**Kick-off: indoor porter robot with signage display**

An integrator will fit this robot to one customer's lobby. It leads a visitor to the lift, carries a bag, speaks, and shows advertising ahead of it. We build 5 a year.

**Guest and luggage**
- One 20 kg suitcase, 420 x 300 mm lying down, loaded no higher than 500 mm.
- The guest walks behind, with a touchscreen of at least 9 inches centred 1,000 to 1,300 mm up, a hand control and a stop button.
- Upright advertising display, at least 28 inches.
- Rain-wet bags must not wet the electrics.

**Size**
- Within 900 x 750 mm in plan and 1,450 mm high; at most 100 kg empty.
- Turns on the spot within a 1,200 mm circle.

**Driving**
- At least 1.0 m/s on the level; climbs 5 degrees laden.
- Stands on 10 degrees without power.
- From rest, crosses square 8 mm sills; keeps driving over dips and humps of 10 mm.
- Stops from full speed within 600 mm on the level.
- Two hours per charge at a mean draw of 215 W.
- With dead batteries, one person pushes it away with at most 60 N.

**People**
- Ahead and astern, it stops for people, including someone lying on the floor, and for stair edges.
- Standing still, it must not tip when someone leans on the head with 120 N, sideways, fore and aft or down.

**The site supplies**
- A dock for 24 V batteries, giving 29.2 V and 5 A. Its sprung contacts lie in one upright plane, 262.5 mm (plus), 229 mm (dock detection) and 195.5 mm (minus) above the floor.
- 2D position codes taped to the floor.

The integrator adds his own network and settings, so he must reach the control electronics without dismantling the body. Processes and suppliers are open.

---

## What the lobby asks of the wheels

I size for the limits: 100 kg plus 20 kg, on 180 mm drive wheels.

- Climbing 5 degrees while gaining 0.5 m/s²: 120 x (0.855 + 0.5) = 163 N, plus 2% rolling drag = 186 N, or 8.4 N m per wheel.
- Standing on 10 degrees: 120 x 9.81 x sin 10° = 204 N, or 9.2 N m per wheel.

For wheel loads I estimate 175 N on each tyre, 175 N on each leading wheel and 95 N on each castor. I assume a grip of 0.62, so the empty robot can push with 350 x 0.62 = 217 N.

## Six wheels on an uneven floor

| Choice | Option | Result |
|---|---|---|
| Driven axle | 259 mm astern, at the castors | turning circle about 1,460 mm: fails |
| | **in the middle** | about 990 mm |
| Suspension | rigid | a 10 mm dip leaves a tyre hanging |
| | sprung drives | the payload adds no grip |
| | **rockers** | the payload adds about 50 N per tyre |
| Leading wheels | 75 mm castors | an 8 mm sill asks 0.785 x 350 = 275 N: fails |
| | **152 mm omni wheels** | 0.50 x 350 = 175 N |
| Reduction | 20:1 | 8.1 N m: too weak |
| | 30:1 | 0.94 m/s: too slow |
| | **25:1** | 10 N m and 1.13 m/s |

A castor with a wheel as large as the omni's would have no room to swivel at the display end.

Each rocker joins one drive to one castor. A 12 mm dip under both tyres, with the castors' wheels swung to 229 mm from the axle, turns each rocker by 12/229 + 6.5/397 rad = 3.9 degrees, and the foot of a 5 degree ramp by 292 x tan 5°/397 rad = 3.7 degrees. A switch over each arm stops the drives at 4.1 degrees, and rubber buffers stop the rocker at 4.5.

The pivot lies 105 mm behind the axle. There the leading wheels hold the body down with 350 N x 0.397 m = 139 N m. With the centre of mass estimated at 456 mm and the pivot at 64 mm, rearing takes 139/0.392 = 355 N of thrust. With the payload at the lip 290 N is enough. The drivers are limited to 12.5 N m per wheel, or 278 N; that is only 4% less, so the limit has to be set anew once the centre of mass is measured. A pivot on the axle line would leave only some 60 N m, and the brakes' 222 N x 0.392 m = 87 N m alone could rear the body.

At rest a solenoid bolt stands over each rocker arm, so the body leans on the castors instead of turning about the pivots.

## Drive

The 150 W motor gives 0.48 N m at 3,000 rpm; 25:1 at 85% makes that 10 N m. Its 0.4 N m spring-applied brake holds 10 N m at the wheel.

The gearbox carries hardly any wheel load. A steel axle runs in two 6004 bearings, 28 mm between centres, in a milled carrier. The tyre's middle is 4.5 mm outside the outer bearing's, so a laden tyre's 225 N puts 225 x 32.5/28 = 261 N on that bearing.

## A head that reaches over the tray

The display must face ahead and the controls must reach the guest astern. So one column stands at the display end, and its head hooks over the tray. The touchscreen's centre is 1,146 mm up.

Two 20 x 40 mm aluminium posts carry display and head. A 120 N pull at the hand control gives 120 x 0.91 = 109 N m at their feet. Over two drilled sections of about 4,900 mm³ each, that is 11 MPa. Sideways at the very top, 120 x 1.14 = 137 N m over about 2,200 mm³ each gives 31 MPa; the alloy yields at about 240.

The 32 inch display is wider than the gap between the side cheeks, so its edges sink into pockets.

## Energy, dock and water

Two 12 V, 26 Ah lead batteries lie on the base plate, where they keep the mass low. They hold 624 Wh; two hours at 215 W take 430 Wh. Three brass bars at the dock's heights share one upright plane and are dead off the dock.

The tray falls 4.2 degrees toward the column and drains through a spout and pipe below the base plate.

## Seeing legs, feet and stairs

A laser scanner under the display sees legs. Two more look out beneath the shells for feet and people lying down. Their fields grow with speed, to 900 mm at 1.13 m/s. Floor sensors look about 575 mm ahead of the leading wheels and 85 mm behind the castors; astern, speed is held to 0.3 m/s. Down 5 degrees a stop from 1.13 m/s takes 0.76 m, beyond the sensors' reach ahead; so the controller holds the speed to 0.9 m/s wherever the tilt sensor reads more than 2 degrees downhill, and a stop takes 0.50 m. Twelve sonars cover the rest.

The stop button acts through a two-channel safety controller, which takes the torque off both drivers and applies the brakes.

## Pieces for five robots a year

Five a year justify no hard tools, so shapes come from simple formers, sheet, bar and powder.

| Pieces | Material | Process and what it asks |
|---|---|---|
| Skirt, tray, hooked covers | ABS, 3 mm wall | vacuum formed, routed; draft and gentle ribs |
| Cheeks, sensor band | ABS slab | routed; corners rounded for the cutter |
| Nose, caps, bezels, vents, lugs, wedges | PA12 | nylon powder printing |
| Panels and panes | acrylic | laser cut, some bent hot; gaps to grow |
| Lower panel, display mask | ABS sheet | laser cut |
| Base plate 8 mm, deck 5 mm | aluminium 6061-T6 | laser cut, then drilled and tapped |
| Posts, crossbars, pillars | aluminium 6061-T6 | sawn, tapped |
| Drive carriers | aluminium 6061-T6 | milled; bearing seats bored from one side |
| Brackets, head frame, equipment plate | aluminium 5052-H32, 3 mm | laser cut, bent |
| Axles, pivot pins | steel C45 | turned, ground |
| Charging bars | brass C360 | milled |
| Ball | acetal | turned, milled |

Motors, wheels, batteries, displays, scanners and safety units are bought.

## Wires and warm air

Motor power stays in the base. Signals and 12 V run in looms beside the boards, with slack at the rockers. A fan draws air up the column and out under the head: 165 W warm 30 m³/h by about 17 K.

## Building it and getting back in

Wheels and drives go under the base plate first. Batteries, posts, display and head follow, then the left side, the three panes and the right side. Skirt, deck, tray and inner panel close it. Twelve screws free the inner panel, which tips out under the head and uncovers the boards.

## Check against the brief

| Target | Verdict |
|---|---|
| Suitcase | met: tray 340 mm wide, about 450 mm clear length, 434 mm loading height |
| Screens | met: 10.4 inches at 1,146 mm; 32 inches upright |
| Controls, speech | hand control met: 1,053 mm up. To be tested: reach past a case to the stop button, 0.48 m in from the robot's tray end; loudness of two 3 W speakers |
| Plan and height | met: about 797 x 668 mm, 1,284 mm |
| Turning circle | met: about 990 mm |
| Mass | to be tested: about 91 kg by the pieces' volumes and the bought parts' weights, as my wheel loads also add up to; the first robot has to be weighed |
| Speed | met: 1.13 m/s |
| 5 degree climb | motor met: 8.4 of 10 N m; grip to be tested |
| Standing on 10 degrees | brake met: 9.2 of 10 N m; grip to be tested |
| 8 mm sill | to be tested: 175 of 217 N |
| Dips and humps | to be tested: 12 mm under both tyres at once; under one tyre the frame has to twist, or a wheel loses its load, so its stiffness has to be worked out first |
| Stopping | to be tested: 222 N on 120 kg gives 0.46 m with 0.1 s delay |
| Two hours | to be tested: 69% of nominal capacity, of which a two-hour discharge yields only some 75%; the maker's two-hour rating, less ageing, has to confirm the battery's size |
| Pushing when dead | to be tested: 45 N estimated for 80 kg, so 45 x 91/80 = 51 N |
| People and stairs | to be tested |
| 120 N on the head | to be tested with both locks home; missed without (see below). Weakest sideways at the very top. With the castors swung inward a rocker's load lands 0.196 m from the middle, so 91 kg resist 893 x 0.196/1.284 = 136 N; 80 kg would resist 120 N, without margin |
| Wet bags | met on the level: the low drain is the tray's only open hole, as holes at the lip would let water into the base, and the floor falls 458 x sin 4.2° + 5 = 39 mm to it. To be tested on the 5 degree climb: there the floor leans 0.8 degrees toward the lip, where water may find the joint with the skirt, which needs a seal that isn't in the model yet |
| Dock, floor codes | met: bars at the given heights; code reader near the axle |
| Access to electronics | met: one panel |

Still open, except the last, which is a trade-off:
- While it drives, the locks are open. A pull of 139/0.989 = 140 N at the hand control, or 139/1.22 = 114 N at the very top, lifts the leading wheels as far as the buffers, and less does it with a case at the lip. A proximity switch over each arm then stops the drives, just before the buffers meet the base plate; the bolts can spring over the arms only once the wheels are down again. The buyer has yet to say what pull the moving head must bear.
- Over a dip of a few millimetres a lock may not engage, or may stick. The robot then creeps on at 0.05 m/s until the switches of both bolts report them home, as only the buffers hold the body till then; the bolts' release under load has to be tested. After an emergency stop it can't creep, and 114 N misses the brief's 120 N: the locks must be changed to hold the arms at any angle.
- Only sonars guard the flanks before contact. The rubber edges there stand proud, by 4 mm on the skirt and 9 mm on the corner covers, as edges behind the shells would sense a foot but not a leg. At the tray end they stay 2 mm behind the face, or they would meet the dock before the bars do; there and under the display they sense only a foot. Turning is held to 0.5 rad/s, which is 0.25 m/s at the outermost corner, until contact tests show no harm.
- Display and computer come out only with one side removed.

design.py (build123d, millimetres) builds the pieces and their assembly, and ends with product, the parts list, where each made piece names the folder of its shop programs. Its other words: bodies: what moves as one, the first standing still; joins: how the copies of a body hold; joints: a tree, each at 0 in the pose drawn; stops: copies that meet at the end of a range; couples: gears, screws, belts and cables; rolls: how it runs on the floor; cables: drawn only; order: each copy with the way it comes from, and how far; show: about six seconds of the product at work; along: threaded on before the wire is fixed; carries: the load of its use; yearly: how many are made in a year; spec: the ratings, loads, sizes and flows of such a product; drives: what moves each axis; tools: tool points with their payload. Part 1 of 5:

FILE: design.py
"""Indoor porter robot: differential drive, luggage tray, signage column and a hooked head with a touchscreen."""
import functools
import math

from build123d import *


# ---- Shells
WALL = 3  # formed ABS
BOND = 0.1  # glue line

# Skirt rows: height, y of the nose, front corner (x, y), half width at the waist, half width at the tail
SKIRT_ROWS = [
    (25, -369, (256, -295), 333, 297),
    (135, -361, (247, -286), 302, 297),
    (225, -352, (238, -277), 281, 296),
    (320, -338, (226, -267), 266, 295),
    (420, -311, (212, -254), 253, 294),
    (560, -264, (197, -216), 238, 292),
]
SKIRT_Z, WAIST_Y, TAIL_Y = 50, 30, 330
CORNER_R, RIM_R = 16, 9
RIM_Z, RIM_SLOPE = 506, 8  # the rim's height over the axle, and its fall toward the column
SKIRT_END = [(284, 468), (312, 245)]  # rear edge (y, z)
OPENING_X, LIP_Z = 183, 419  # the cut-out for the tray
BUMPER_H, BUMPER_W, BUMPER_INSET = 6, 9, 2
BUMPER_LIP = (2, 12)  # bonded inside the shell
BUMPER_PROUD, BUMPER_FROM = 4, -310  # how far it stands out along the flanks, and the y where that begins
CORNER_EDGE_L, CORNER_EDGE_AT, CORNER_EDGE_PROUD = 94, 61, 9  # along the foot of a corner cover, and out past the hooked cover above it
CORNER_WAY, CORNER_WAY_D = (288, 327), 5  # for that edge's lead
RIM_WINDOW, RIM_WINDOW_AT = (26, 36, 5), (216, 104)
LUG_AT, LUG_W, LUG_H, LUG_T, LUG_RIM = {"front": (78, -288), "rear": (256, 200)}, 40, 44, 9.7, 12
LUG_HOLE, LUG_SLOT, LUG_LEG = 8, 9.5, 10  # the hole leaves 1.5 all round its M5
LUG_STUD, LUG_WASHER = (8, 10), (15, 5.3, 2)  # ISO 7379 and DIN 7349

# Tray
TRAY_X, TRAY_BACK, TRAY_DRAFT = 170, 198, 3  # at the floor
TRAY_RIM_R, TRAY_FLOOR_R = 5.5, 4
TRAY_EDGE_X, TRAY_EDGE_Y, TRAY_EDGE_Z = OPENING_X - 0.5, 209, LIP_Z + 0.5
FLOOR_AT, FLOOR_SLOPE = (-270, 428), 4.2
STEP_AT, STEP_H = 270, 5  # along the floor
RIB_PITCH, RIB_W, RIB_H, RIB_FROM, RIB_TO = 90, 46, 4, 22, 455
RIB_FLANK = 25  # gentle enough for the hot sheet to follow
CURB_R, CURB_W, CURB_H, CURB_ANGLE, CURB_Y = 400, 28, 5, 19, -289
CROSS_RIB_AT, CROSS_RIB_W, CROSS_RIB_H = 258, 21, 3
TRAY_SCREWS, TRAY_HOLE = [(x, y) for y in (44, 406) for x in (-90, 90)], 6.6  # wide, to centre the tray in the skirt
TRAY_SEAL = (10, 5.3, 1)  # a nylon washer seals each screw's head
LOW_DRAIN, LOW_DRAIN_D = (-90, 458), 8  # in the gutter between the ribs' ends and the back wall
SPOUT, SPOUT_FLANGE = (11, 12), (15, 1.5)
FUNNEL, FUNNEL_Y, FUNNEL_CONE, FUNNEL_WALL, FUNNEL_GAP = (28, 48, 20), 178, 25, 2, 4  # the spout hangs into it, and has room to slide out with the tray
PIPE_D, PIPE_FOOT, PIPE_END, PIPE_PLAY = 20, (25, 4), 105, 0.5
PORTER_Z, PORTER_WINDOW, PORTER_D = 426, (26, 42, 3), 16

# Side vents (y, z), ultrasonic recesses and charging contacts
VENT_CORNERS = [(-196, 514), (-225, 434), (116, 400), (229, 454)]
VENT_AT, VENT_R, VENT_DEPTH, VENT_WALL, VENT_HOLE, VENT_PITCH = (-20, 455), 9, 17, 2, 3, 7.5
VENT_NEST = 47  # it lies on the diagonal of the printer's bed
SPEAKER_AT, SPEAKER_D, SPEAKER_H = (60, -12), 50, 20
FRONT_SONARS = [(-137, 314), (0, 334), (137, 314)]  # (x, z)
SIDE_SONARS = [(y, 225) for y in (-240, -30, 197)]
REAR_SONARS = [(x, 284) for x in (-161, 0, 161)]
BEZEL_W, BEZEL_L, BEZEL_FLANGE, BEZEL_DEPTH = 22, 56, 3.5, 11
SONAR_SLOT = (57.5, 23.5)
TAPE_T, TAPE_PRESSED = 1, {"end": 0.7, "side": 0.95}  # foam tape under a bezel's flange
SONAR_D, SONAR_UP, SONAR_FACE = 16, 17, -7.5
CONTACT_Z, CONTACT_PLATE, CONTACT_PROUD, CONTACT_EDGE_R = 229, (152, 128, 10), 4, 3
CONTACT_BODY, CONTACT_BACK = (106, 96, 9), -338
BAR, BAR_PITCH, BAR_FACE, BAR_R, BAR_CHAMFER = (87, 15, 16), 33.5, -367, 2, 1.2
BAR_SCREWS, BAR_THREAD = 60, 9
BAR_SPACER, BAR_WASHER, BAR_PLAY = (8, 4.3, 12), (12, 4.3, 1), 0.5  # spacer and ISO 7093 washer clamp a lead's terminal to its bar, metal on metal

# The hook, in the plane of a side: u along the robot, v up, w outward
SIDE_X, TAPER = 201, 5.7
BEND = (98, 1075)
BEND_R, THROAT_R = 200, 12
ARM_SLOPE, COLUMN_LEAN = 26.5, 9
CREST_R, CREST_ALONG = 180, 25  # the outer edge turns more tightly than BEND_R, further up the arm
BACK_R, BACK_START = 4600, 14.8
TIP_U, CAP_T = -272, 12
OUTER_PITCH, INNER_PITCH, RIDGE_R = 36, 40, 30
EDGE_H = 2.5  # height of the cover's trimmed edge
COVER_END = [(200, 480), (294, 468), (323, 245)]  # lower edge (u, v)
FOOT_U, FOOT_V, CORNER_V = 421, 50, 56  # outer edge and bottom of the cheek's foot, bottom of its cover
FOOT_NOTCH = (374, 150)  # (u, v): foot and cover are cut away behind the lower panel, round a leading wheel
CHEEK_T, BEVEL = 30, 27
CHEEK_SEAM = [(110, 1099), (300, 1137)]
RELIEF_R = 16
HEAD_WINDOW = [(-150, 1003), (110, 1133), (195, 1150), (150, 1195), (70, 1200), (-178, 1066)]
COLUMN_WINDOWS = [[(142, 1075), (228, 1090), (241, 1020), (152, 1010)], [(162, 950), (252, 962), (311, 645), (211, 635)], [(221, 575), (322, 587), (339, 495), (234, 495)]]
FORMER_T, ARM_FORMERS, COLUMN_FORMER = 4, (60, 290), 780

# Panels between the cheeks
PANEL_T, GLASS_T = 4, 5
GROOVE_W, GROOVE_DEPTH, GROOVE_LEAD = 8, 8, 0.8
GASKET_SLOT, GASKET_FLOOR = 3.6, 1.5  # its walls are squeezed by 32%, and grip sheet from 4.1 to 5.9
PANE_GAP = 1.2  # at both ends of the crown and at the nose; 17 K lengthen the three panes by 1.1 against the frame
DUST_SEAL = (380, 10, 10)  # between mask and glazing, squeezed by 30%
INNER_SCREWS = [-22 - 110.5 * k for k in range(6)]
UNDER_SCREWS = [-63 - 80 * k for k in range(4)]
PANEL_SCREW_W, INNER_END, UNDER_END = -13, -603, -329
INNER_TOP, PANEL_SEAM = -13, 0.5  # the under panel comes round the throat, so the inner panel is short enough to tip out under the head
PANEL_HOLE = 5.5  # for M4, with room for the acrylic to grow
FAN, FAN_T, FAN_AT, FAN_SCREWS = 80, 25, (0, -100), 71.5  # on the under panel
GRILLE_SLOT, GRILLE_PITCH, GRILLE_SLOTS = 5, 9, 8
GLASS_LEAN, GLASS_AT, FASCIA_AT, CROWN_R = 10.5, 148, 157, 140  # outer faces, from the centre of the bend
BEZEL_END, SCREEN_AT, SCREEN, SCREEN_BEVEL = -265, -140, (208, 154, 4), 4
MICROPHONE_AT, MICROPHONE_D = -13, 4
STOP_AT, STOP_D, STOP_HEAD, STOP_RISE, STOP_TRAVEL = -212, 22, 38, 32, 4
NOSE_Y, NOSE_R, NOSE_BACK, CHIN = -273, 720, -204.5, [(-262, 970), (-203, 936)]
NOSE_SEAM = (12, 3)  # the groove between nose and screen bezel
BALL_AT, BALL_D, BALL_FLAT, DISH_R, DISH_Y, DISH_BLEND = (-291, 1053), 57, 24, 41, -287, 6
SCALLOP_D, SCALLOP_AT, SCALLOP_DEPTH = 20, 29, 19
BALL_THREAD = 16
STICK_Y, STICK_PIVOT, STICK_SCREWS, STICK_SWING = -238, 6, 32, 10
BAND_X, BAND_Y, BAND_Z, BAND_TOP, BAND_END = 238, (383, 423), (243, 327), 10, 8
BAND_SCREWS, BAND_INSERT = [(x, 396) for x in (-138, -100, 100, 138)], 5
SCANNER, SCANNER_Y, SCANNER_DISH = (60, 75, 60), 429, (11, 17)
SCANNER_SCREWS = [(x, y) for x in (-22, 22) for y in (392, 408)]
SCANNER_SPACER = 6  # it stands on the shelf by four of these, free of the band
LOWER_Y, LOWER_TOP, LOWER_SCREW = 380, 313, (186, 90)
LOWER_NOTCH, REAR_LOOM_Z = 30, 297  # for the isolator's neck and the sonars' cable

# ---- Chassis
BASE_Z, BASE_T = 135, 8
LEAD_X, LEAD_Y = 208, 292  # where a leading wheel's hub bears on its block
BASE_OUTLINE = [(165, -305), (222, -275), (232, -240), (232, 100), (278, 100), (274, 234), (LEAD_X, 234), (LEAD_X, 340), (198, 372)]
BASE_WINDOW = (200, 80, 15)
BATTERY_WINDOW, BATTERY_WINDOWS = (100, 120, 20), 140
EDGE_BREAK = 0.4
TRAY_CASTOR = (135, -259)  # on a rocker, as far back as it can swivel inside the skirt
CASTORS = [(s * TRAY_CASTOR[0], TRAY_CASTOR[1]) for s in (1, -1)]
CASTOR_D, CASTOR_W, CASTOR_H, CASTOR_TRAIL = 75, 25, 100, 30
CASTOR_PLATE, CASTOR_HOLES, CASTOR_T = (77, 67), (61.5, 51.5), 2.5
CASTOR_HUB, CASTOR_BOLT, CASTOR_RACE, CASTOR_RACE_H = 32, 8, 50, 9
OMNI_D, OMNI_W, OMNI_HUB, OMNI_BOLT, OMNI_ROOM = 152, 38, (20, 46), 12, 5  # a castor large enough for a sill would have no room to swivel
OMNI_BEARING, ROLLERS, ROLLER_D, ROLLER_L, ROLLER_PIN = (32, 28), 12, 18, 23, 4
PILLAR, PILLAR_AT = 20, {"front": (80, -250), "rear": (110, 140)}
FOOT_THREAD, DECK_THREAD, POST_THREAD, CROSSBAR_THREAD, GEAR_THREAD, ROCKER_THREAD = 20, 15, 12, 18, 15, 17  # depths
DECK_T, DECK_X, DECK_FROM, DECK_TO = 5, 165, 8, 462
BATTERY, BATTERY_Y, BATTERY_X, BATTERY_PLAY = (166, 175, 125), -143, 86, 4  # cases 2 over size fit, and stand clear of the bends
BATTERY_LINER, BATTERY_SPACER = (40, 12, 6), (8, 40, 100)  # foam at the holder's walls and between the cases, squeezed by 33% and 25%
BATTERY_PAD, PAD_PRESSED = (300, 40, 8), 5.5  # foam under the strap, squeezed by 31%
BATTERY_POLES = [(-60, 70), (60, 70)]
STRAP_T, STRAP_W, STRAP_END, STRAP_SCREWS = 3, 44, 208, (392, 22)
DRIVER, DRIVER_AT, DRIVER_SCREWS = (110, 70, 32), (110, 90), 122
READER_Y, READER_SCREWS = 100, 36
CONTACTOR_AT, FUSE_AT, BUS_AT, GUARD_AT, TILT_AT, POWER_SCREWS = (0, 225), (143, 0), (-80, 225), (92, 225), (-45, 225), 60
CHARGE_FUSE_AT, AUX_FUSE_AT, PRECHARGE_FUSE_AT = (190, 0), (46, 225), (205, 95)  # each beside the stud that feeds it
ISOLATOR, ISOLATOR_NECK, ISOLATOR_SCREWS, ISOLATOR_STUDS = (34, 34, 36), 18, 48, [(x, 0, 8, 8) for x in (-9, 9)]
ISOLATOR_Y, ISOLATOR_Z = 369, 226  # its knob is reached under the sensor band
STAND, STAND_FEET, STAND_HOLE = (150, 30, 105), (70, 17), 25  # its bracket
RELEASE_X, RELEASE_CASE, RELEASE_NECK, RELEASE_KNOB, RELEASE_PULL = -56, (24, 50), (12, 14), (24, 10), 12  # the brake release, beside the isolator
DRIVER_STUDS = [(x, y, 22, 10) for y in (-24, 24) for x in (-34, 0, 34)]
CONTACTOR, CONTACTOR_STUDS = (46, 46, 52), [(-13, -8, 12, 12), (13, -8, 12, 12), (0, 14, 12, 6)]
FUSE, FUSE_STUDS = (26, 46, 24), [(0, y, 10, 10) for y in (-15, 15)]
BUS, BUS_STUDS = (22, 46, 16), [(0, y, 9, 9) for y in (-17, -6, 6, 17)]
GUARD, GUARD_STUDS = (36, 46, 26), [(-8, -13, 10, 10), (8, 13, 10, 10), (9, -13, 6, 6)]
TILT, TILT_STUDS = (30, 46, 20), [(0, 0, 12, 12)]
HARNESS, HARNESS_AT, HARNESS_SCREWS, HARNESS_PITCH = (50, 24, 20), (200, 180), 62, 6  # each half of a connector of the skirt's loom
STUD_H = 8
FLOOR_SENSOR, FLOOR_SENSOR_SCREWS, FLOOR_SENSOR_WAY = (28, 13, 14), 37, (12, 28)
WEDGE, WEDGE_ANGLE, WEDGE_PEGS, PEG_D, PEG_L = (52, 16, 11), 30, 24, 4.8, 3.5
PEG_HOLE = 5.2  # takes up the scatter of a printed pair of pegs; the wedge is bonded on its face
TRAY_WEDGE, PANEL_WEDGE = (208, -242, 10), (150, 250, 25)  # x, y under the base plate or z on the lower panel, and the turn outward
FOOT_SCANNER, FOOT_SCANNER_HEAD, FOOT_SCANNER_SCREWS, FOOT_SCANNER_PLUG = (50, 50, 30), (40, 30), 40, 12
FOOT_SCANNER_Y, FOOT_SCANNER_DROP = {"lead": 340, "tray": -278}, 50  # they hang head down and look out under the shells, 38 over the floor
TOE_WAY, CABLE_HOLE = (42, 322), 12
SNAP_BUSH = (1.2, 1.5, 0.5)  # wall, head and barb of the bushes that guard cables from a hole's edge

# ---- Drive: z runs outward along the axle from the gearbox's face
WHEEL_D, WHEEL_W, WHEEL_Z, TYRE_T = 180, 45, 35, 10
DRIVE_X = 200
CARRIER_HALF, CARRIER_T, CARRIER_LOW, CARRIER_TAIL, BOSS_D, BOSS_END = 33, 28, -40, -130, 56, 62
BEARING_BORE, BEARING_D, BEARING_W, BEARING_Z = 20, 42, 12, (19, 47)  # 6004-2RS
BEARING_SEAT = 20.01  # k6
PILOT_D, PILOT_H, GEAR_FLANGE, GEAR_SCREWS, MOTOR_D = 50, 3, 60, 49.5, 56
GEARBOX_L, MOTOR_L, BRAKE_L, ENCODER_L, ENCODER_D = 64, 78, 29, 18, 44
SHAFT_D, SHAFT_L, KEY_W, KEY_L, KEY_Z = 12, 40, 4, 20, 28
KEYWAY_W, KEYWAY_TO = 4.05, 7.8  # DIN 6885, D10
AXLE_FROM, COLLAR_D, FLANGE_D, FLANGE_Z, SPIGOT_D, SPIGOT_H, WHEEL_PCD = 14, 25, 64, (64, 72), 30, 4, 48
CLIP_GROOVE, CLIP_SLOT, CLIP_T = 19, 1.3, 1.2  # DIN 471, 20 x 1.2
SPACER_D, SPACER_BORE, SPACER_L, SLEEVE_BORE = 41.9, 36, 15.9, 20.2  # 0.1 short, so that the gearbox's flange and the circlip seat
LEAD_IN = 0.5
LEVER_AT, LEVER_Z, LEVER_SWING, ABUTMENT_Z, STIRRUP = (20, 70), -150, 10, -110, (30, 34, 7)  # the brake's hand release

PIVOT_Y, PIVOT_Z, ROCK = -105, 64, 4.5
PIVOT_D, PIVOT_SEAT, PIVOT_JOURNAL, PIVOT_HEAD, PIVOT_PLAY = 16, 16.04, 15.96, (22, 3), 0.3
BLOCK_BAR, PIVOT_BLOCK_L = (75, 30), 70  # both thrust ends of a pivot block are faced, to within 0.05
BLOCK_SCREWS, BLOCK_DOWELS, DOWEL = 50, 20, (6, 16)
DOWEL_SEAT, DOWEL_SLOT = 6.05, 7  # ISO 2338 m6 slips into the base plate: a hole places each block, and a slot in line with it sets its angle
BUSH_D, BUSH_L, BUSH_FLANGE, BUSH_T = 20, 16, 24, 2
PIVOT_WASHER = (24, 8.4, 2)  # ISO 7093
ROCKER_T, ROCKER_END, ROCKER_KNEE, ROCKER_PAD, ROCKER_SCREWS = 15, -48, -160, (84, 80), (-60, -118)
BUMP_STOP = (16, 5)
LOCK, LOCK_AT, LOCK_SCREWS, LOCK_WAY = (50, 26, 20), (65, -271), 38, (28, -271)  # at rest a solenoid's bolt stands over each arm
LOCK_BOLT, LOCK_THROW, LOCK_GAP = (10, 44), 10, 5  # the gap keeps the bolt free of the arm, laden and on an uneven floor
BUFFER_SWITCH, BUFFER_SWITCH_AT, BUFFER_SWITCH_SCREWS = (20, 18, 14), (155, -268), 34  # sees a rocker arm just before its buffer meets the base plate
BUFFER_SWITCH_BARREL = (12, 13, 26)  # diameter, and its reach below and above the base plate's top

# ---- Column and head frame: t up the column and d through it, from the centre of the bend
POST_X, POST_W, POST_D, POST_TOP = 145, 20, (47, 87), 108
CROSSBARS, CROSSBAR = (25, -600, -780), 20
PLATE_SCREWS, PLATE_TOP = (-20, -245, -445, -750), 10
BRACKETS, BRACKET_W, BRACKET_LEGS, BRACKET_SCREWS, BRACKET_SLOT, BRACKET_PITCH = (-100, -480), 80, (62, 40), (18, 32), (46, 20), 50
HEAD_BOLTS, GUSSET_BOLTS, GUSSET_FEET, FOOT_SCREWS = (57, 92), (-925, -830), (250, 288), (327, 345)
SHEET_T, BEND_RADIUS = 3, {3: 4, PANEL_T: THROAT_R}
SHELF_END = 416
DISPLAY, DISPLAY_AT, DISPLAY_VESA = (728, 420, 40), -345, 200  # 32 inch, VESA 200
DISPLAY_BOSS, PICTURE, MASK_T = 5, (698, 392), 1
DISPLAY_POCKET = ((-724, 45), (92, 138), 22)  # in the cheeks: t, d and depth; a wall of 2.8 stays behind the glazing's groove
COMPUTER, TOUCH_GLASS, COMPUTER_VESA = (280, 220, 50), (211, 158, 1.5), 100  # 10.4 inch, VESA 100
FRAME_TOP, FRAME_WEB = 102, (-252, -20)
FRAME_FLANGE = [(-328, 93), (-344, 48), (-200, 22), (104, 22), (108, 82), (60, 93)]
NOSE_SCREWS, NOSE_WEB, NOSE_BOSS = [(-320, 86), (-333, 58)], 4, (12, 11)
STAY_AT, STAY_D = (-280, 65), 20  # between the head frame and the tip of each cheek
CHEEK_INSERTS = {4: (8, 11), 5: (10, 16), 6: (13, 17)}  # length, and depth of the hole
BOARD, BOARD_SCREWS, BOARD_T, STANDOFF = (160, 100), (150, 90), 1.6, 8
CONTROL_AT, POWER_AT = -120, -310
CONTROL_SOCKETS = {"computer": (-50, 42), "joystick": (-30, 42), "left sonars": (-72, 30), "right sonars": (-72, 15), "rear sonars": (-72, 0), "drivers": (-72, -14), "porter": (-72, -27),
                   "left touch": (-56, -42), "right touch": (-42, -42), "left floor": (-28, -42), "right floor": (-14, -42), "left tray floor": (0, -42), "right tray floor": (14, -42), "link": (45, -42)}
POWER_SOCKETS = {"fan": (20, 42), "link": (45, 42), "battery": (72, 26), "charge": (72, 1.5), "precharge": (72, -29), "converter": (25, -42), "safety": (-30, -42)}
SAFETY, SAFETY_AT, SAFETY_SCREWS = (160, 45, 25), -410, 172
SAFETY_ROWS = {14: ("left encoder", "board", "stop", "coil", "bumper", "toe", "right encoder", "lead scanner"),
               -14: ("tilt", "scanner", "release", "left brake", "right brake", "torque", "tray scanner", "locks")}
SAFETY_SOCKETS = {name: (20 * k - 70, y) for y, row in SAFETY_ROWS.items() for k, name in enumerate(row)}
SOCKET_PITCH, SOCKET_FLOOR, TERMINAL_TOP, HEAVY_SOCKETS = 5.08, 3, 9.2, ("battery", "charge", "converter")
LANE_X, LANE_PITCH, LANE_H = 92, 4.5, (48, 58, 67)  # the looms beside the boards, and their heights over the equipment plate
CABLE_BEND = 3.4  # radius in diameters
CONVERTER, CONVERTER_AT, CONVERTER_SCREWS = (160, 98, 38), -500, 172
CONVERTER_STUDS = [(x, 38, 18, 10) for x in (-55, 25, 55)]
RADIO, RADIO_AT, RADIO_SCREWS = (92, 56, 22), -28, 104
AIR_WAYS = [(-660, x, 60) for x in (-80, 0, 80)]  # (t, x, d), to the display's back
DISPLAY_WAY, SCANNER_WAY = (-575, -60, 44), (-745, 0, 20)  # the display's plugs stand in the first
PROP_D, PROP_L, PROP_AT, PROP_PAD = 14, 74, (STOP_AT, 30), (12, 3.5)  # two props take a blow on the stop button off the acrylic
CLAMP_X, CLAMP, CLAMP_WALL = 109, (42, 18, 12), 1.5  # the room in a loom clamp

CLEARANCE = {3: 3.4, 4: 4.5, 5: 5.5, 6: 6.6, 8: 9}
COUNTERSINK = {5: 11.3, 8: 18}  # ISO 10642
CLINCH = {4: (5.4, 7.9), 5: (6.4, 8.7)}  # self-clinching nuts: hole and body
THREAD_PITCH = {3: 0.5, 4: 0.7, 5: 0.8, 6: 1, 8: 1.25}
LOW = (Align.CENTER, Align.CENTER, Align.MIN)
HIGH = (Align.CENTER, Align.CENTER, Align.MAX)


def sin(angle):
    return math.sin(math.radians(angle))


def cos(angle):
    return math.cos(math.radians(angle))


def tan(angle):
    return math.tan(math.radians(angle))


def polar(centre, radius, angle):
    return (centre[0] + radius * cos(angle), centre[1] + radius * sin(angle))


def grid(across, along, at=(0, 0)):
    """The corners of a hole pattern; a pair if one of its sides is 0."""
    return sorted({(at[0] + i * across / 2, at[1] + k * along / 2) for i in (-1, 1) for k in (-1, 1)})


def half_width(y, w=0):
    """How far from the middle a side's plane lies."""
    return SIDE_X + y * tan(TAPER) + w / cos(TAPER)


def slope_plane(y, z, angle):
    """A plane across the robot whose y axis rises at this angle toward the display end."""
    return Plane((0, y, z), x_dir=(1, 0, 0), z_dir=(0, -sin(angle), cos(angle)))


def facing(point, normal):
    """A plane that looks along the normal, with its y axis upward."""
    return Plane(point, x_dir=Vector(0, 0, 1).cross(Vector(normal)), z_dir=normal)


def throat_plane(angle, slope):
    """The face of a panel that runs from one cover's inner edge to the other's."""
    u, v = polar(BEND, THROAT_R, angle)
    return slope_plane(u * cos(TAPER), v, math.degrees(math.atan2(sin(slope), cos(slope) * cos(TAPER))))


BASE_TOP, AXLE_Z = BASE_Z + BASE_T, WHEEL_D / 2
CREST = polar(polar(BEND, BEND_R - CREST_R, 90 + ARM_SLOPE), CREST_ALONG, ARM_SLOPE)
BACK_CENTRE = polar(CREST, CREST_R - BACK_R, BACK_START)
SIDE = {s: Plane((s * SIDE_X, 0, 0), x_dir=(sin(TAPER), s * cos(TAPER), 0), z_dir=(s * cos(TAPER), -sin(TAPER), 0)) for s in (1, -1)}
RIM = slope_plane(0, RIM_Z, -RIM_SLOPE)
FLOOR = slope_plane(*FLOOR_AT, -FLOOR_SLOPE)
DECK = FLOOR.offset(-STEP_H - WALL - DECK_T)
ARM = slope_plane(*BEND, ARM_SLOPE)
COLUMN = Plane((0, *BEND), x_dir=(0, -sin(GLASS_LEAN), cos(GLASS_LEAN)), z_dir=(0, cos(GLASS_LEAN), sin(GLASS_LEAN)))
INNER = throat_plane(COLUMN_LEAN, 90 + COLUMN_LEAN)  # z toward the tray
UNDER = throat_plane(90 + ARM_SLOPE, ARM_SLOPE)  # z into the head
DRIVE = {s: facing((s * DRIVE_X, 0, AXLE_Z), (s, 0, 0)) for s in (1, -1)}
STICK = facing((0, STICK_Y, BALL_AT[1]), (0, -1, 0))
CROWN_ANGLE = 90 + ARM_SLOPE - GLASS_LEAN
CROWN_T = (FASCIA_AT - CROWN_R - (GLASS_AT - CROWN_R) * cos(CROWN_ANGLE)) / sin(CROWN_ANGLE)  # where the glazing ends up the column
CROWN_AXIS = COLUMN.from_local_coords((CROWN_T, 0, GLASS_AT - CROWN_R))
CROWN_CENTRE = (CROWN_AXIS.Y, CROWN_AXIS.Z)
BLOCK_X, WHEEL_BLOCK_X = DRIVE_X - BUSH_T - PIVOT_BLOCK_L / 2, LEAD_X - BLOCK_BAR[1] / 2
JOURNAL_L = PIVOT_BLOCK_L + 2 * BUSH_T + PIVOT_PLAY
PLATE_D, FRAME_X = POST_D[1], POST_X - POST_W / 2


def column_t(z, d):
    """How far up the column a height lies, at depth d."""
    return (z - BEND[1] - d * sin(GLASS_LEAN)) / cos(GLASS_LEAN)


def left_hand(part):
    with BuildPart() as twin:
        add(mirror(part, Plane.YZ, mode=Mode.PRIVATE))
    return twin.part


def rounded_polygon(points, radius, inset=0):
    with BuildSketch(mode=Mode.PRIVATE) as area:
        with BuildLine():
            Polyline(*points, close=True)
        make_face()
        if inset:
            offset(amount=-inset, kind=Kind.INTERSECTION)
        if radius:
            fillet(area.vertices(), radius)
    return area.sketch


def bent_section(line, thickness):
    """Sheet along a middle line."""
    with BuildSketch(mode=Mode.PRIVATE) as area:
        with BuildLine():
            FilletPolyline(*line, radius=BEND_RADIUS[thickness] + thickness / 2)
        trace(line_width=thickness)
    return area.sketch


def drilled(plane, points, d, depth):
    """Plain bores that go in from a plane, against its normal."""
    return [plane.location * Pos(*p, -depth) * Solid.make_cylinder(d / 2, depth) for p in points]


def tapped(plane, points, m, depth):
    """Blind threads, with the drill's run-out under them."""
    core, deeper = m - THREAD_PITCH[m], depth + 3 * THREAD_PITCH[m]
    return drilled(plane, points, m, depth) + drilled(plane, points, round(core, 1), deeper)


# ---- The outer bodies from which the shells are cut

@functools.cache
def skirt_loft(inset=0):
    """The skirt's flanks, moved in by inset."""
    with BuildPart(mode=Mode.PRIVATE) as body:
        for k, (z, nose, (x, y), waist, tail) in enumerate(SKIRT_ROWS):
            below, above = SKIRT_ROWS[max(k - 1, 0)], SKIRT_ROWS[min(k + 1, len(SKIRT_ROWS) - 1)]
            front, flank = (inset * math.hypot(1, (above[i] - below[i]) / (above[0] - below[0])) for i in (1, 3))
            x, y = x - 0.87 * inset, y + 0.68 * front
            with BuildSketch(Plane.XY.offset(z)):
                with BuildLine():
                    ThreePointArc((-x, y), (0, nose + front), (x, y))
                    for s in (1, -1):
                        Spline((s * x, y), (s * (waist - flank), WAIST_Y), (s * (tail - inset), TAIL_Y))
                    Line((inset - tail, TAIL_Y), (tail - inset, TAIL_Y))
                make_face()
        loft()
        fillet([e for e in body.edges() if e.bounding_box().size.Z > 400 and e.center().Y < 0], CORNER_R - inset)
    return body.part


@functools.cache
def skirt_body(inset=0):
    """The base as one solid with its rim, or the room inside it."""
    with BuildPart(mode=Mode.PRIVATE) as body:
        add(skirt_loft(inset))
        split(bisect_by=RIM.offset(-inset), keep=Keep.BOTTOM)
        top = body.faces().filter_by(GeomType.PLANE).sort_by(Axis.Z)[-1]
        fillet([e for e in top.edges() if e.center().Y < TAIL_Y - 1], RIM_R - inset)
    return body.part


@functools.cache
def on_skirt(start, way):
    """The plane that touches the skirt where a ray from inside leaves it."""
    hits = [h for h in skirt_loft().find_intersection_points(Axis(start, way)) if (h[0] - Vector(start)).dot(Vector(way)) > 0]
    point, normal = hits[0]
    upward = normal.cross(Vector(0, 0, 1).cross(Vector(way)))
    return Plane(point, x_dir=upward.cross(normal), z_dir=normal)


def front_sonar_planes():
    return [on_skirt((x, 0, z), (0, -1, 0)) for x, z in FRONT_SONARS]


def side_sonar_planes(s):
    return [on_skirt((0, y, z), (s, 0, 0)) for y, z in SIDE_SONARS]


def hook_outside(inset=0):
    """All that lies within the hook's outer edge."""
    foot = polar(BACK_CENTRE, BACK_R - inset, 0)
    shoulder = polar(CREST, CREST_R - inset, 90 + ARM_SLOPE)
    tip = polar(shoulder, -545, ARM_SLOPE)
    with BuildSketch(mode=Mode.PRIVATE) as area:
        with BuildLine():
            CenterArc(BACK_CENTRE, BACK_R - inset, 0, BACK_START)
            CenterArc(CREST, CREST_R - inset, BACK_START, 90 + ARM_SLOPE - BACK_START)
            Polyline(shoulder, tip, (tip[0], foot[1]), foot)
        make_face()
    return area.sketch


def hook_throat(grow=0):
    """The opening under the arm, in front of the column."""
    shoulder = polar(BEND, THROAT_R + grow, 90 + ARM_SLOPE)
    neck = polar(BEND, THROAT_R + grow, COLUMN_LEAN)
    tip, foot = polar(shoulder, -600, ARM_SLOPE), polar(neck, 1200, COLUMN_LEAN - 90)
    with BuildSketch(mode=Mode.PRIVATE) as area:
        with BuildLine():
            CenterArc(BEND, THROAT_R + grow, COLUMN_LEAN, 90 + ARM_SLOPE - COLUMN_LEAN)
            Polyline(shoulder, tip, (tip[0], foot[1]), foot, neck)
        make_face()
    return area.sketch


@functools.cache
def hook_body(inset=0):
    """The ridged outside of a hooked cover, or the room under it."""
    low, high, end = -3, 84, COVER_END[-1][1] - 20
    with BuildPart(mode=Mode.PRIVATE) as body:
        for w in (low, high):
            with BuildSketch(Plane.XY.offset(w)):
                add(hook_outside((w - EDGE_H + inset / cos(OUTER_PITCH)) / tan(OUTER_PITCH)))
        loft(ruled=True)
        for w in (low - 1, high + 1):
            with BuildSketch(Plane.XY.offset(w)):
                add(hook_throat((w - EDGE_H + inset / cos(INNER_PITCH)) / tan(INNER_PITCH)))
        loft(ruled=True, mode=Mode.SUBTRACT)
        with BuildSketch(Plane.XY.offset(low)):
            Polygon((TIP_U - 30, end), (500, end), (500, 1400), (TIP_U - 30, 1400), align=None)
        extrude(amount=high - low, mode=Mode.INTERSECT)
        fillet([e for e in body.edges() if e.bounding_box().min.Z > 50], RIDGE_R - inset)
    return body.part


# ---- Skirt, tray and their fittings

def skirt_side_view():
    """What is left of the skirt's flank after trimming, in (y, z)."""
    (top_y, top_z), (end_y, end_z) = SKIRT_END
    return rounded_polygon([(-400, SKIRT_Z), (end_y, SKIRT_Z), (end_y, end_z), (top_y, top_z), (top_y, 600), (-400, 600)], 0)


def vent_opening():
    return rounded_polygon(VENT_CORNERS, 5.5, 4)


def sonar_slot_centres(planes):
    return [p.offset(-WALL / 2).origin for p in planes]


def rim_window_places():
    x, y = RIM_WINDOW_AT
    return [RIM.location * Pos(s * x, y / cos(RIM_SLOPE)) for s in (1, -1)]


def rim_window_holes():
    with BuildSketch(mode=Mode.PRIVATE) as area:
        with Locations([(p.X, p.Y) for p in ((place * Pos(0, 0, -WALL / 2)).position for place in rim_window_places())]):
            RectangleRounded(RIM_WINDOW[0] + 0.6, RIM_WINDOW[1] + 0.8, RIM_WINDOW[2] + 0.3)
    return area.sketch


def contact_window():
    return Pos(0, CONTACT_Z) * RectangleRounded(CONTACT_BODY[0] + 1, CONTACT_BODY[1] + 1, CONTACT_BODY[2], mode=Mode.PRIVATE)


@functools.cache
def make_skirt():
    window = contact_window()
    with BuildPart() as skirt:
        add(skirt_body())
        add(skirt_body(WALL), mode=Mode.SUBTRACT)
        with BuildSketch(Plane.YZ):
            add(skirt_side_view())
        extrude(amount=400, both=True, mode=Mode.INTERSECT)
        with Locations((0, 0, LIP_Z)):
            Box(2 * OPENING_X, 800, 200, align=LOW, mode=Mode.SUBTRACT)
        with BuildSketch(Plane.YZ):  # vents and ultrasonic recesses, both sides
            add(vent_opening())
            with Locations([(p.Y, p.Z) for p in sonar_slot_centres(side_sonar_planes(1))]):
                SlotOverall(*SONAR_SLOT, rotation=90)
        extrude(amount=400, both=True, mode=Mode.SUBTRACT)
        with BuildSketch(Plane.XZ):  # the same at the tray end, and the charging contacts
            add(window)
            with Locations([(p.X, p.Z) for p in sonar_slot_centres(front_sonar_planes())]):
                SlotOverall(*SONAR_SLOT, rotation=90)
        extrude(amount=400, mode=Mode.SUBTRACT)
        with BuildSketch(Plane.XY.offset(RIM_Z - 35)):
            add(rim_window_holes())
        extrude(amount=40, mode=Mode.SUBTRACT)
    return skirt.part


@functools.cache
def tray_body(inset=0):
    """The base with the tray sunk into it, or the same one wall further down."""
    low, high = 370, 560
    curb_line = CenterArc((0, 0), CURB_R, -90 - CURB_ANGLE, 2 * CURB_ANGLE, mode=Mode.PRIVATE)
    run, lean = STEP_H / tan(RIB_FLANK), inset * tan(RIB_FLANK / 2)
    with BuildPart(mode=Mode.PRIVATE) as room:
        for z in (low, high):
            grow = inset + (z - 400) * tan(TRAY_DRAFT)
            with BuildSketch(Plane.XY.offset(z)):
                with Locations((0, TRAY_BACK + grow)):
                    RectangleRounded(2 * (TRAY_X + grow), 700, 10 + inset, align=(Align.CENTER, Align.MAX))
        loft(ruled=True)
        with BuildSketch(Plane(FLOOR.offset(-inset).location * Plane.YZ.location)):
            Polygon((-100, 0), (STEP_AT - lean, 0), (STEP_AT - lean + run, -STEP_H), (600, -STEP_H), (600, 250), (-100, 250), align=None)
        extrude(amount=250, both=True, mode=Mode.INTERSECT)
        floor = [e for e in room.edges() if e.bounding_box().max.Z < RIM_Z]
        fillet([e for e in floor if abs(e.center().X) > TRAY_X / 2 or e.center().Y > TRAY_BACK / 2], TRAY_FLOOR_R + inset)
    with BuildPart(mode=Mode.PRIVATE) as body:
        add(skirt_body(inset))
        add(room.part, mode=Mode.SUBTRACT)
        fillet(body.edges(Select.NEW), TRAY_RIM_R - inset)
        for level, start, end in ((0, RIB_FROM, STEP_AT + run), (-STEP_H, STEP_AT - 10, RIB_TO)):  # ribs that the luggage slides on
            for k in range(4):
                for h in (-STEP_H - 1, RIB_H):
                    with BuildSketch(FLOOR.offset(level + h - inset)):
                        with Locations(((k - 1.5) * RIB_PITCH, (start + end) / 2)):
                            Rectangle(RIB_W - 2 * (lean + h / tan(RIB_FLANK)), end - start - 2 * (lean + h / tan(RIB_FLANK)))
                loft(ruled=True)
        for x, level, wide in ((0, 0, 3 * RIB_PITCH), *(((k - 1.5) * RIB_PITCH, RIB_H, RIB_W) for k in range(4))):  # a cross rib runs over floor and ribs, before the step
            for h in (-0.2, CROSS_RIB_H):
                with BuildSketch(FLOOR.offset(level + h - inset)):
                    with Locations((x, CROSS_RIB_AT)):
                        Rectangle(wide - 2 * (lean + (level + h) / tan(RIB_FLANK)), CROSS_RIB_W - 2 * (lean + h / tan(RIB_FLANK)))
            loft(ruled=True)
        curb = FLOOR.offset(-inset).location * Pos(0, CURB_Y - FLOOR_AT[0] + CURB_R)
        for h in (-0.5, CURB_H):  # the curb along the lip
            with BuildSketch(Plane(curb * Pos(0, 0, h))):
                SlotArc(curb_line, CURB_W - 2 * (lean + h / tan(RIB_FLANK)))
        loft(ruled=True)
    return body.part


def porter_plane():
    """The middle of the tray's back wall, looking into the tray."""
    return facing((0, TRAY_BACK + (PORTER_Z - 400) * tan(TRAY_DRAFT), PORTER_Z), (0, -cos(TRAY_DRAFT), sin(TRAY_DRAFT)))


@functools.cache
def make_tray():
    with BuildPart() as tray:
        add(tray_body())
        add(tray_body(WALL), mode=Mode.SUBTRACT)
        with BuildSketch(Plane.YZ):
            Polygon((-400, TRAY_EDGE_Z), (-255, TRAY_EDGE_Z), (-255, 360), (TRAY_EDGE_Y, 360), (TRAY_EDGE_Y, 600), (-400, 600), align=None)
        extrude(amount=TRAY_EDGE_X, both=True, mode=Mode.INTERSECT)
        add(drilled(FLOOR.offset(1), TRAY_SCREWS, TRAY_HOLE, 12), mode=Mode.SUBTRACT)
        add(drilled(porter_plane().offset(1), [(0, 0)], PORTER_D + 1, 6) + drilled(FLOOR, [LOW_DRAIN], LOW_DRAIN_D, 12), mode=Mode.SUBTRACT)
    return tray.part


def make_drain_spout():  # bonded under the low drain
    with BuildPart() as spout:
        for d, length in (SPOUT, SPOUT_FLANGE):
            Cylinder(d / 2, length, align=LOW)
        Hole(LOW_DRAIN_D / 2)
    return spout.part


PIPE_AT = (LOW_DRAIN[0], FUNNEL_Y)


def on_deck(y):
    """Where an upright at y meets the deck, in the deck's plane."""
    return (y - DECK.origin.Y) / cos(FLOOR_SLOPE)


def deck_over(y):
    """The deck's underside, seen from the base plate at y."""
    return slope_plane(0, DECK.from_local_coords((0, on_deck(y))).Z - BASE_TOP, -FLOOR_SLOPE)


def make_drain_pipe():  # takes the tray's water past the electrics and out under the base plate
    (wide, long, deep), rim = FUNNEL, deck_over(FUNNEL_Y).offset(DECK_T - FUNNEL_GAP)
    shoulder = rim.origin.Z - deep
    with BuildPart() as pipe:
        Cylinder(PIPE_FOOT[0] / 2, PIPE_FOOT[1], align=LOW)
        for wall, mode in ((0, Mode.ADD), (FUNNEL_WALL, Mode.SUBTRACT)):
            with BuildSketch(Plane.XY.offset(shoulder - FUNNEL_CONE)) as neck:
                Circle(PIPE_D / 2 - wall)
            with BuildSketch(Plane.XY.offset(shoulder)) as mouth:
                SlotOverall(long - 2 * wall, wide - 2 * wall, rotation=90)
            loft(ruled=True, mode=mode)
            extrude(mouth.sketch, 2 * deep, mode=mode)
            extrude(neck.sketch, PIPE_END - BASE_TOP - shoulder + FUNNEL_CONE, mode=mode)
        split(bisect_by=rim, keep=Keep.BOTTOM)
        chamfer(pipe.edges().group_by(Axis.Z)[0].sort_by(SortBy.RADIUS)[-1], LEAD_IN)
    return pipe.part


def vent_plane():
    """The mean plane of the right vent."""
    a, b, c, d = (on_skirt((0, *p), (1, 0, 0)).origin for p in VENT_CORNERS)
    return facing(on_skirt((0, *VENT_AT), (1, 0, 0)).origin, (c - a).cross(d - b).normalized())


@functools.cache
def make_vent_right():
    plane = vent_plane()
    corners = [tuple(plane.to_local_coords(on_skirt((0, *p), (1, 0, 0)).origin))[:2] for p in VENT_CORNERS]
    floor = [(x + dx, y + dy) for (x, y), (dx, dy) in zip(corners, [(6, -3), (7, 11), (-10, 11), (-34, 1)])]
    with BuildPart(mode=Mode.PRIVATE) as flange:
        with BuildSketch(Plane.YZ.offset(150)):
            add(rounded_polygon(VENT_CORNERS, VENT_R))
        extrude(amount=200)
        add(skirt_loft(-VENT_WALL), mode=Mode.INTERSECT)
        add(skirt_loft(-BOND), mode=Mode.SUBTRACT)
    with BuildPart(mode=Mode.PRIVATE) as vent:
        for points, depth in ((corners, 6), (floor, -VENT_DEPTH - VENT_WALL)):
            with BuildSketch(plane.offset(depth)):
                add(rounded_polygon(points, 6, 4.5))
        loft(ruled=True)
        add(skirt_loft(-1), mode=Mode.INTERSECT)
        add(flange.part)
        for points, depth in ((corners, 7), (floor, -VENT_DEPTH)):
            with BuildSketch(plane.offset(depth)):
                add(rounded_polygon(points, 4, 6.7))
        loft(ruled=True, mode=Mode.SUBTRACT)
        field = rounded_polygon(floor, 0, 11).face()
        holes = [p.position for p in HexLocations(VENT_PITCH / 2, 70, 16).local_locations if field.is_inside(p.position)]
        add(drilled(plane.offset(1 - VENT_DEPTH), [(p.X, p.Y) for p in holes], VENT_HOLE, VENT_WALL + 2), mode=Mode.SUBTRACT)
    with BuildPart() as nested:
        add(plane.to_local_coords(vent.part).rotate(Axis.Z, VENT_NEST))
    return nested.part


def make_vent_left():
    return left_hand(make_vent_right())


def vent_place(s):
    plane = vent_plane()
    (x, y, z), (nx, ny, nz) = plane.origin, plane.z_dir
    return facing((s * x, y, z), (s * nx, ny, nz)).location


def make_sonar_bezel():
    with BuildPart() as bezel:
        with BuildSketch():
            SlotOverall(BEZEL_L + 2 * BEZEL_FLANGE, BEZEL_W + 2 * BEZEL_FLANGE, rotation=90)
        extrude(amount=1.3)
        chamfer(bezel.edges().group_by(Axis.Z)[-1], 0.5)
        with BuildSketch():
            SlotOverall(BEZEL_L, BEZEL_W, rotation=90)
        extrude(amount=-BEZEL_DEPTH)
        chamfer(bezel.edges().group_by(Axis.Z)[0], 0.5)
        for z, less in ((1.3, -2), (0, 2.4), (SONAR_FACE + 0.5, 5)):
            with BuildSketch(Plane.XY.offset(z)):
                SlotOverall(BEZEL_L - less, BEZEL_W - less, rotation=90)
        loft(ruled=True, mode=Mode.SUBTRACT)
        add(drilled(Plane.XY, [(0, SONAR_UP)], SONAR_D + 2 * BOND, BEZEL_DEPTH), mode=Mode.SUBTRACT)
    return bezel.part


def make_bezel_tape():
    with BuildPart() as tape:
        with BuildSketch():
            SlotOverall(BEZEL_L + 2 * BEZEL_FLANGE, BEZEL_W + 2 * BEZEL_FLANGE, rotation=90)
            SlotOverall(*SONAR_SLOT, rotation=90, mode=Mode.SUBTRACT)
        extrude(amount=-TAPE_T)
    return tape.part


@functools.cache
def sonar_places():
    band = [facing((x, BAND_Y[1], z), (0, 1, 0)) for x, z in REAR_SONARS]
    groups = (("end", front_sonar_planes()), ("side", side_sonar_planes(1) + side_sonar_planes(-1)), ("end", band))
    return [plane.offset(TAPE_PRESSED[where]).location for where, planes in groups for plane in planes]


BAR_BACK = BAR_FACE + BAR[2]
BAR_PLACES = [facing((0, BAR_BACK, CONTACT_Z + k * BAR_PITCH), (0, -1, 0)).location for k in (1, 0, -1)]


def make_contact_plate():
    with BuildPart() as plate:
        with BuildSketch(Plane.XZ.offset(300)):
            with Locations((0, CONTACT_Z)):
                RectangleRounded(*CONTACT_PLATE)
        extrude(amount=100)
        add(skirt_loft(-BOND), mode=Mode.SUBTRACT)
        with BuildSketch(Plane.XZ.offset(-CONTACT_BACK)):
            with Locations((0, CONTACT_Z)):
                RectangleRounded(*CONTACT_BODY)
        extrude(amount=50)
        add(skirt_loft(-CONTACT_PROUD), mode=Mode.INTERSECT)
        fillet(plate.faces().sort_by(SortBy.AREA)[-1].edges(), CONTACT_EDGE_R)
        for place in BAR_PLACES:
            with BuildSketch(Plane(place)):
                RectangleRounded(BAR[0] + 0.5, BAR[1] + 0.5, BAR_R)
            extrude(amount=30, mode=Mode.SUBTRACT)
            add(drilled(Plane(place), grid(BAR_SCREWS, 0), BAR_SPACER[0] + BAR_PLAY, BAR_SPACER[2]), mode=Mode.SUBTRACT)
            add(drilled(Plane(place).offset(-BAR_SPACER[2]), grid(BAR_SCREWS, 0), BAR_WASHER[0] + BAR_PLAY, BAR_WASHER[2]), mode=Mode.SUBTRACT)
    return plate.part


def make_charging_bar():
    with BuildPart() as bar:
        with BuildSketch():
            RectangleRounded(*BAR[:2], BAR_R)
        extrude(amount=BAR[2])
        chamfer(bar.edges().group_by(Axis.Z)[-1], BAR_CHAMFER)
        add(tapped(-Plane.XY, grid(BAR_SCREWS, 0), 4, BAR_THREAD), mode=Mode.SUBTRACT)
    return bar.part

def lug_leg(end, s=1, play=0):
    """The room of a lug's leg, which ends flush with the skirt's trimmed edge and so sets its height."""
    (x, y), wide, high = LUG_AT[end], LUG_LEG + 2 * play, BASE_TOP - SKIRT_Z + 1
    return Pos(s * x, y, SKIRT_Z) * Box(*((wide, 200) if end == "front" else (200, wide)), high, align=LOW, mode=Mode.PRIVATE)


def skirt_lug(end):
    """A tab on the base plate, with a heel and a leg that are bonded to the shell."""
    out, leg = Vector(0, -1, 0) if end == "front" else Vector(1, 0, 0), lug_leg(end)
    with BuildPart(mode=Mode.PRIVATE) as lug:
        add(leg)
        add(skirt_loft(BUMPER_INSET + BUMPER_W), mode=Mode.SUBTRACT)
        with BuildSketch(Plane((*LUG_AT[end], BASE_TOP), x_dir=out, z_dir=out.cross(Vector(0, 0, 1)))):
            Polygon((-LUG_RIM, 0), (70, 0), (70, LUG_H), (50, LUG_H), (LUG_RIM, LUG_T), (-LUG_RIM, LUG_T), align=None)
        extrude(amount=LUG_W / 2, both=True)
        add(skirt_loft(WALL + BOND), mode=Mode.INTERSECT)
    return lug.part


@functools.cache
def make_front_lug_right():  # screwed down through the tray's opening
    blank = skirt_lug("front")
    with BuildPart() as lug:
        add(blank)
        add(drilled(Plane.XY.offset(BASE_TOP + LUG_T), [LUG_AT["front"]], LUG_HOLE, LUG_T), mode=Mode.SUBTRACT)
    return lug.part


def make_front_lug_left():
    return left_hand(make_front_lug_right())


@functools.cache
def make_rear_lug_right():  # its fork slides under the head of a stud
    blank, (x, y), mouth, half = skirt_lug("rear"), LUG_AT["rear"], LUG_W / 2, LUG_SLOT / 2
    with BuildPart() as lug:
        add(blank)
        with BuildSketch(Plane((x, y, BASE_TOP))):
            with Locations((0, mouth - 3)):
                SlotCenterToCenter(LUG_W, LUG_SLOT, rotation=90)
            Polygon((half, mouth - 8), (half + 3, mouth), (-half - 3, mouth), (-half, mouth - 8), align=None)
        extrude(amount=LUG_T, mode=Mode.SUBTRACT)
        with BuildSketch(Plane((x, y + mouth, BASE_TOP + LUG_T), x_dir=(0, 1, 0), z_dir=(1, 0, 0))):  # lead-in
            Polygon((0, 0), (-8, 0), (0, -2), align=None)
        extrude(amount=LUG_RIM, both=True, mode=Mode.SUBTRACT)
    return lug.part


def make_rear_lug_left():
    return left_hand(make_rear_lug_right())


def make_rim_window():
    with BuildPart() as window:
        with BuildSketch():
            RectangleRounded(*RIM_WINDOW)
        extrude(amount=WALL)
    return window.part


def make_porter_window():
    with BuildPart() as window:
        with BuildSketch():
            RectangleRounded(*PORTER_WINDOW)
        extrude(amount=WALL)
    return window.part


# ---- The two sides: hooked cover, cheeks, cap and lower corner

def cover_outline():
    with BuildSketch(mode=Mode.PRIVATE) as area:
        Polygon((TIP_U + 2 * BOND, COVER_END[0][1]), *COVER_END, (500, COVER_END[-1][1]), (500, 1400), (TIP_U + 2 * BOND, 1400), align=None)
        fillet(area.vertices().sort_by_distance(COVER_END[1])[0], 9)
        add(hook_outside(), mode=Mode.INTERSECT)
        add(hook_throat(), mode=Mode.SUBTRACT)
    return area.sketch


@functools.cache
def make_hook_cover_right():
    with BuildPart() as cover:
        add(hook_body())
        add(hook_body(WALL), mode=Mode.SUBTRACT)
        with BuildSketch(Plane.XY.offset(BOND)):
            add(cover_outline())
        extrude(amount=100, mode=Mode.INTERSECT)
    return cover.part


def make_hook_cover_left():
    return left_hand(make_hook_cover_right())


def on_cheek(y, z, depth):
    """(u, v) of a point that lies so deep under a cheek's inner face."""
    return ((y + (depth - CHEEK_T) * sin(TAPER)) / cos(TAPER), z)


def groove_line(low=BAND_Z[1] - 10):
    """The middle of the groove in a cheek that takes glazing, crown and screen bezel, in (u, v)."""
    middle = CROWN_R - GLASS_T / 2
    start, end = polar(CROWN_CENTRE, middle, GLASS_LEAN), polar(CROWN_CENTRE, middle, 90 + ARM_SLOPE)
    foot, tip = COLUMN.from_local_coords((column_t(low, GLASS_AT), 0, GLASS_AT - GLASS_T / 2)), ARM.from_local_coords((0, BEZEL_END - 1, FASCIA_AT - GLASS_T / 2))
    points = [(foot.Y, foot.Z), start, polar(CROWN_CENTRE, middle, GLASS_LEAN + CROWN_ANGLE / 2), end, (tip.Y, tip.Z)]
    a, b, c, d, e = [on_cheek(y, z, GROOVE_DEPTH / 2) for y, z in points]
    with BuildLine(mode=Mode.PRIVATE) as line:
        Line(a, b)
        ThreePointArc(b, c, d)
        Line(d, e)
    return line.wire()


def panel_screws(plane, rows, s):
    """Where a panel's screws stand on one side, in its plane."""
    return [(s * half_width(plane.from_local_coords((0, y)).Y, PANEL_SCREW_W), y) for y in rows]


def bracket_place(t, s):
    """A cover bracket: its origin where the post's face meets the cheek's, x toward the middle, z toward the display."""
    on_post = COLUMN.from_local_coords((t, 0, POST_D[0]))
    along = COLUMN.z_dir.cross(SIDE[s].z_dir).normalized()
    return Plane((s * half_width(on_post.Y, -CHEEK_T), on_post.Y, on_post.Z), x_dir=COLUMN.z_dir.cross(along) * (1 if COLUMN.z_dir.cross(along).X * s < 0 else -1), z_dir=COLUMN.z_dir).location


BRACKET_ANGLE = math.degrees(math.acos(sin(TAPER) * cos(GLASS_LEAN)))
BRACKET_LEG = Plane((0, 0, 0), x_dir=(-cos(BRACKET_ANGLE), 0, sin(BRACKET_ANGLE)), z_dir=(sin(BRACKET_ANGLE), 0, cos(BRACKET_ANGLE)))  # on the cheek


STAY_FOOT = ARM.from_local_coords((FRAME_X, *STAY_AT))
STAY_L = half_width(STAY_FOOT.Y, -CHEEK_T) - FRAME_X


def stay_place(s):
    """On the head frame's flange, looking outward, with x toward the display end."""
    return Plane((s * FRAME_X, STAY_FOOT.Y, STAY_FOOT.Z), x_dir=(0, 1, 0), z_dir=(s, 0, 0)).location


def cheek_seats(s):
    """The heat-set inserts of one side: cheek, thread and place, looking out of the hole."""
    return [*(("column", 4, INNER.location * Pos(*p, -PANEL_T)) for p in panel_screws(INNER, INNER_SCREWS, s)),
            *(("head", 4, UNDER.location * Pos(*p, PANEL_T) * Rot(180, 0, 0)) for p in panel_screws(UNDER, UNDER_SCREWS, s)),
            *(("column", 5, bracket_place(t, s) * BRACKET_LEG.location * Pos(x, 0)) for t in BRACKETS for x in BRACKET_SCREWS),
            ("head", 6, stay_place(s) * Pos(0, 0, STAY_L + LEAD_IN) * Rot(180, 0, 0))]


def cheek_holes(name):
    """The holes for the inserts of a right cheek: a plane in (u, v, w) just over each, diameter, depth."""
    return [(Plane(SIDE[1].location.inverse() * place).offset(1), m + 1, CHEEK_INSERTS[m][1] + 1) for which, m, place in cheek_seats(1) if which == name]


@functools.cache
def cheek_blank():
    """Both cheeks of the right side as one plate."""
    corner, notch_u = COVER_END[-1], BAND_Y[0] - 11
    with BuildPart(mode=Mode.PRIVATE) as throat:  # up to the backs of the inner and the under panel
        Box(1400, 1400, 2600)
        split(bisect_by=INNER.offset(-PANEL_T), keep=Keep.TOP)
        split(bisect_by=UNDER.offset(PANEL_T), keep=Keep.BOTTOM)
    with BuildPart(mode=Mode.PRIVATE) as plate:
        for w, inset in ((0, 0), (BEVEL - CHEEK_T, 0), (-CHEEK_T, BEVEL)):
            with BuildSketch(Plane.XY.offset(w)):
                add(hook_outside(inset))
        loft(ruled=True)
        with BuildSketch():
            Polygon((TIP_U, COVER_END[0][1]), *COVER_END, (corner[0], FOOT_NOTCH[1]), FOOT_NOTCH, (FOOT_NOTCH[0], FOOT_V), (500, FOOT_V), (500, 1400), (TIP_U, 1400), align=None)
            fillet(vertices().sort_by_distance(COVER_END[1])[0], 11)
            fillet(vertices().sort_by_distance(corner)[0], 11)
            fillet(vertices().sort_by_distance(FOOT_NOTCH)[0], 11)
            with Locations(CHEEK_SEAM[0]):
                Circle(RELIEF_R, mode=Mode.SUBTRACT)
            with Locations((notch_u, sum(BAND_Z) / 2)):  # room for the sensor band
                RectangleRounded(200, BAND_Z[1] - BAND_Z[0] + 1, 10.5, align=(Align.MIN, Align.CENTER), mode=Mode.SUBTRACT)
            for window in (HEAD_WINDOW, *COLUMN_WINDOWS):
                add(rounded_polygon(window, 12), mode=Mode.SUBTRACT)
        extrude(amount=-CHEEK_T, mode=Mode.INTERSECT)
        with BuildSketch(Plane.XZ.offset(-BAND_Z[0])):  # the foot stands back from the cover
            Polygon((FOOT_U, 1), (FOOT_U, BEVEL - CHEEK_T), (FOOT_U - BEVEL - 1, -CHEEK_T - 1), (500, -CHEEK_T - 1), (500, 1), align=None)
        extrude(amount=BAND_Z[0], dir=(0, -1, 0), mode=Mode.SUBTRACT)
        add(SIDE[1].to_local_coords(throat.part), mode=Mode.SUBTRACT)
        with BuildSketch(Plane.XY.offset(-CHEEK_T)):
            SlotArc(groove_line(), GROOVE_W)
        extrude(amount=GROOVE_DEPTH, mode=Mode.SUBTRACT)
        add(groove_mouth(GROOVE_W, GROOVE_LEAD), mode=Mode.SUBTRACT)
    return plate.part


def groove_mouth(width, lead):
    """The lead-in of a slot along the groove."""
    with BuildPart(mode=Mode.PRIVATE) as mouth:
        for depth in (-0.5, lead + 0.5):
            with BuildSketch(Plane.XY.offset(depth - CHEEK_T)):
                SlotArc(groove_line(), width + 2 * (lead - depth))
        loft(ruled=True)
    return mouth.part


@functools.cache
def make_pane_gasket_right():
    with BuildPart() as gasket:
        with BuildSketch(Plane.XY.offset(-CHEEK_T)):
            SlotArc(groove_line(BAND_Z[1] + GROOVE_W), GROOVE_W)
        extrude(amount=GROOVE_DEPTH, dir=(0, 0, 1))
        with BuildSketch(Plane.XY.offset(-CHEEK_T)):
            SlotArc(groove_line(), GASKET_SLOT)
        extrude(amount=GROOVE_DEPTH - GASKET_FLOOR, dir=(0, 0, 1), mode=Mode.SUBTRACT)
        add(groove_mouth(GASKET_SLOT, 2 * GROOVE_LEAD), mode=Mode.SUBTRACT)
    return gasket.part


def make_pane_gasket_left():
    return left_hand(make_pane_gasket_right())


def display_pocket():
    """The recess in a column cheek that takes the display's edge, in (u, v)."""
    (low, high), (back, front), depth = DISPLAY_POCKET
    return rounded_polygon([on_cheek(*on_post(t, d), depth / 2) for t, d in ((low, back), (low, front), (high, front), (high, back))], 10.5)


def cheek(name):
    (u0, v0), (u1, v1) = CHEEK_SEAM
    gap = BOND / 2 if name == "head" else -BOND / 2
    far = [(500, v1), (500, 1400), (-400, 1400), (-400, 700), (0, 700)] if name == "head" else [(500, v1), (500, 0), (0, 0), (0, 700)]
    with BuildPart() as plate:
        add(cheek_blank())
        with BuildSketch(Plane.XY.offset(1)):
            add(rounded_polygon([(u0, v0 + gap), (u1, v1 + gap), *far], 0))
        extrude(amount=CHEEK_T + 2, dir=(0, 0, -1), mode=Mode.INTERSECT)
        if name == "column":
            with BuildSketch(Plane.XY.offset(-CHEEK_T)):
                add(display_pocket())
            extrude(amount=DISPLAY_POCKET[2], dir=(0, 0, 1), mode=Mode.SUBTRACT)
        for plane, d, depth in cheek_holes(name):
            add(drilled(plane, [(0, 0)], d, depth), mode=Mode.SUBTRACT)
    return plate.part


@functools.cache
def make_head_cheek_right():
    return cheek("head")


def make_head_cheek_left():
    return left_hand(make_head_cheek_right())


@functools.cache
def make_column_cheek_right():
    return cheek("column")


def make_column_cheek_left():
    return left_hand(make_column_cheek_right())


def former_planes():
    """Sections across the right hook, each with its y axis along w."""
    across = lambda at, angle: Plane((*at, 0), x_dir=(cos(angle), sin(angle), 0), z_dir=(sin(angle), -cos(angle), 0))
    foot = polar(BEND, (BEND[1] - COLUMN_FORMER) / cos(COLUMN_LEAN), COLUMN_LEAN - 90)
    return [*(across(polar(BEND, -s, ARM_SLOPE), 90 + ARM_SLOPE) for s in ARM_FORMERS), across(foot, COLUMN_LEAN)]


def cover_room(plane):
    return plane.to_local_coords(hook_body(WALL + BOND)).intersect(Face.make_rect(2 * BEND_R + 60, 200)).faces()
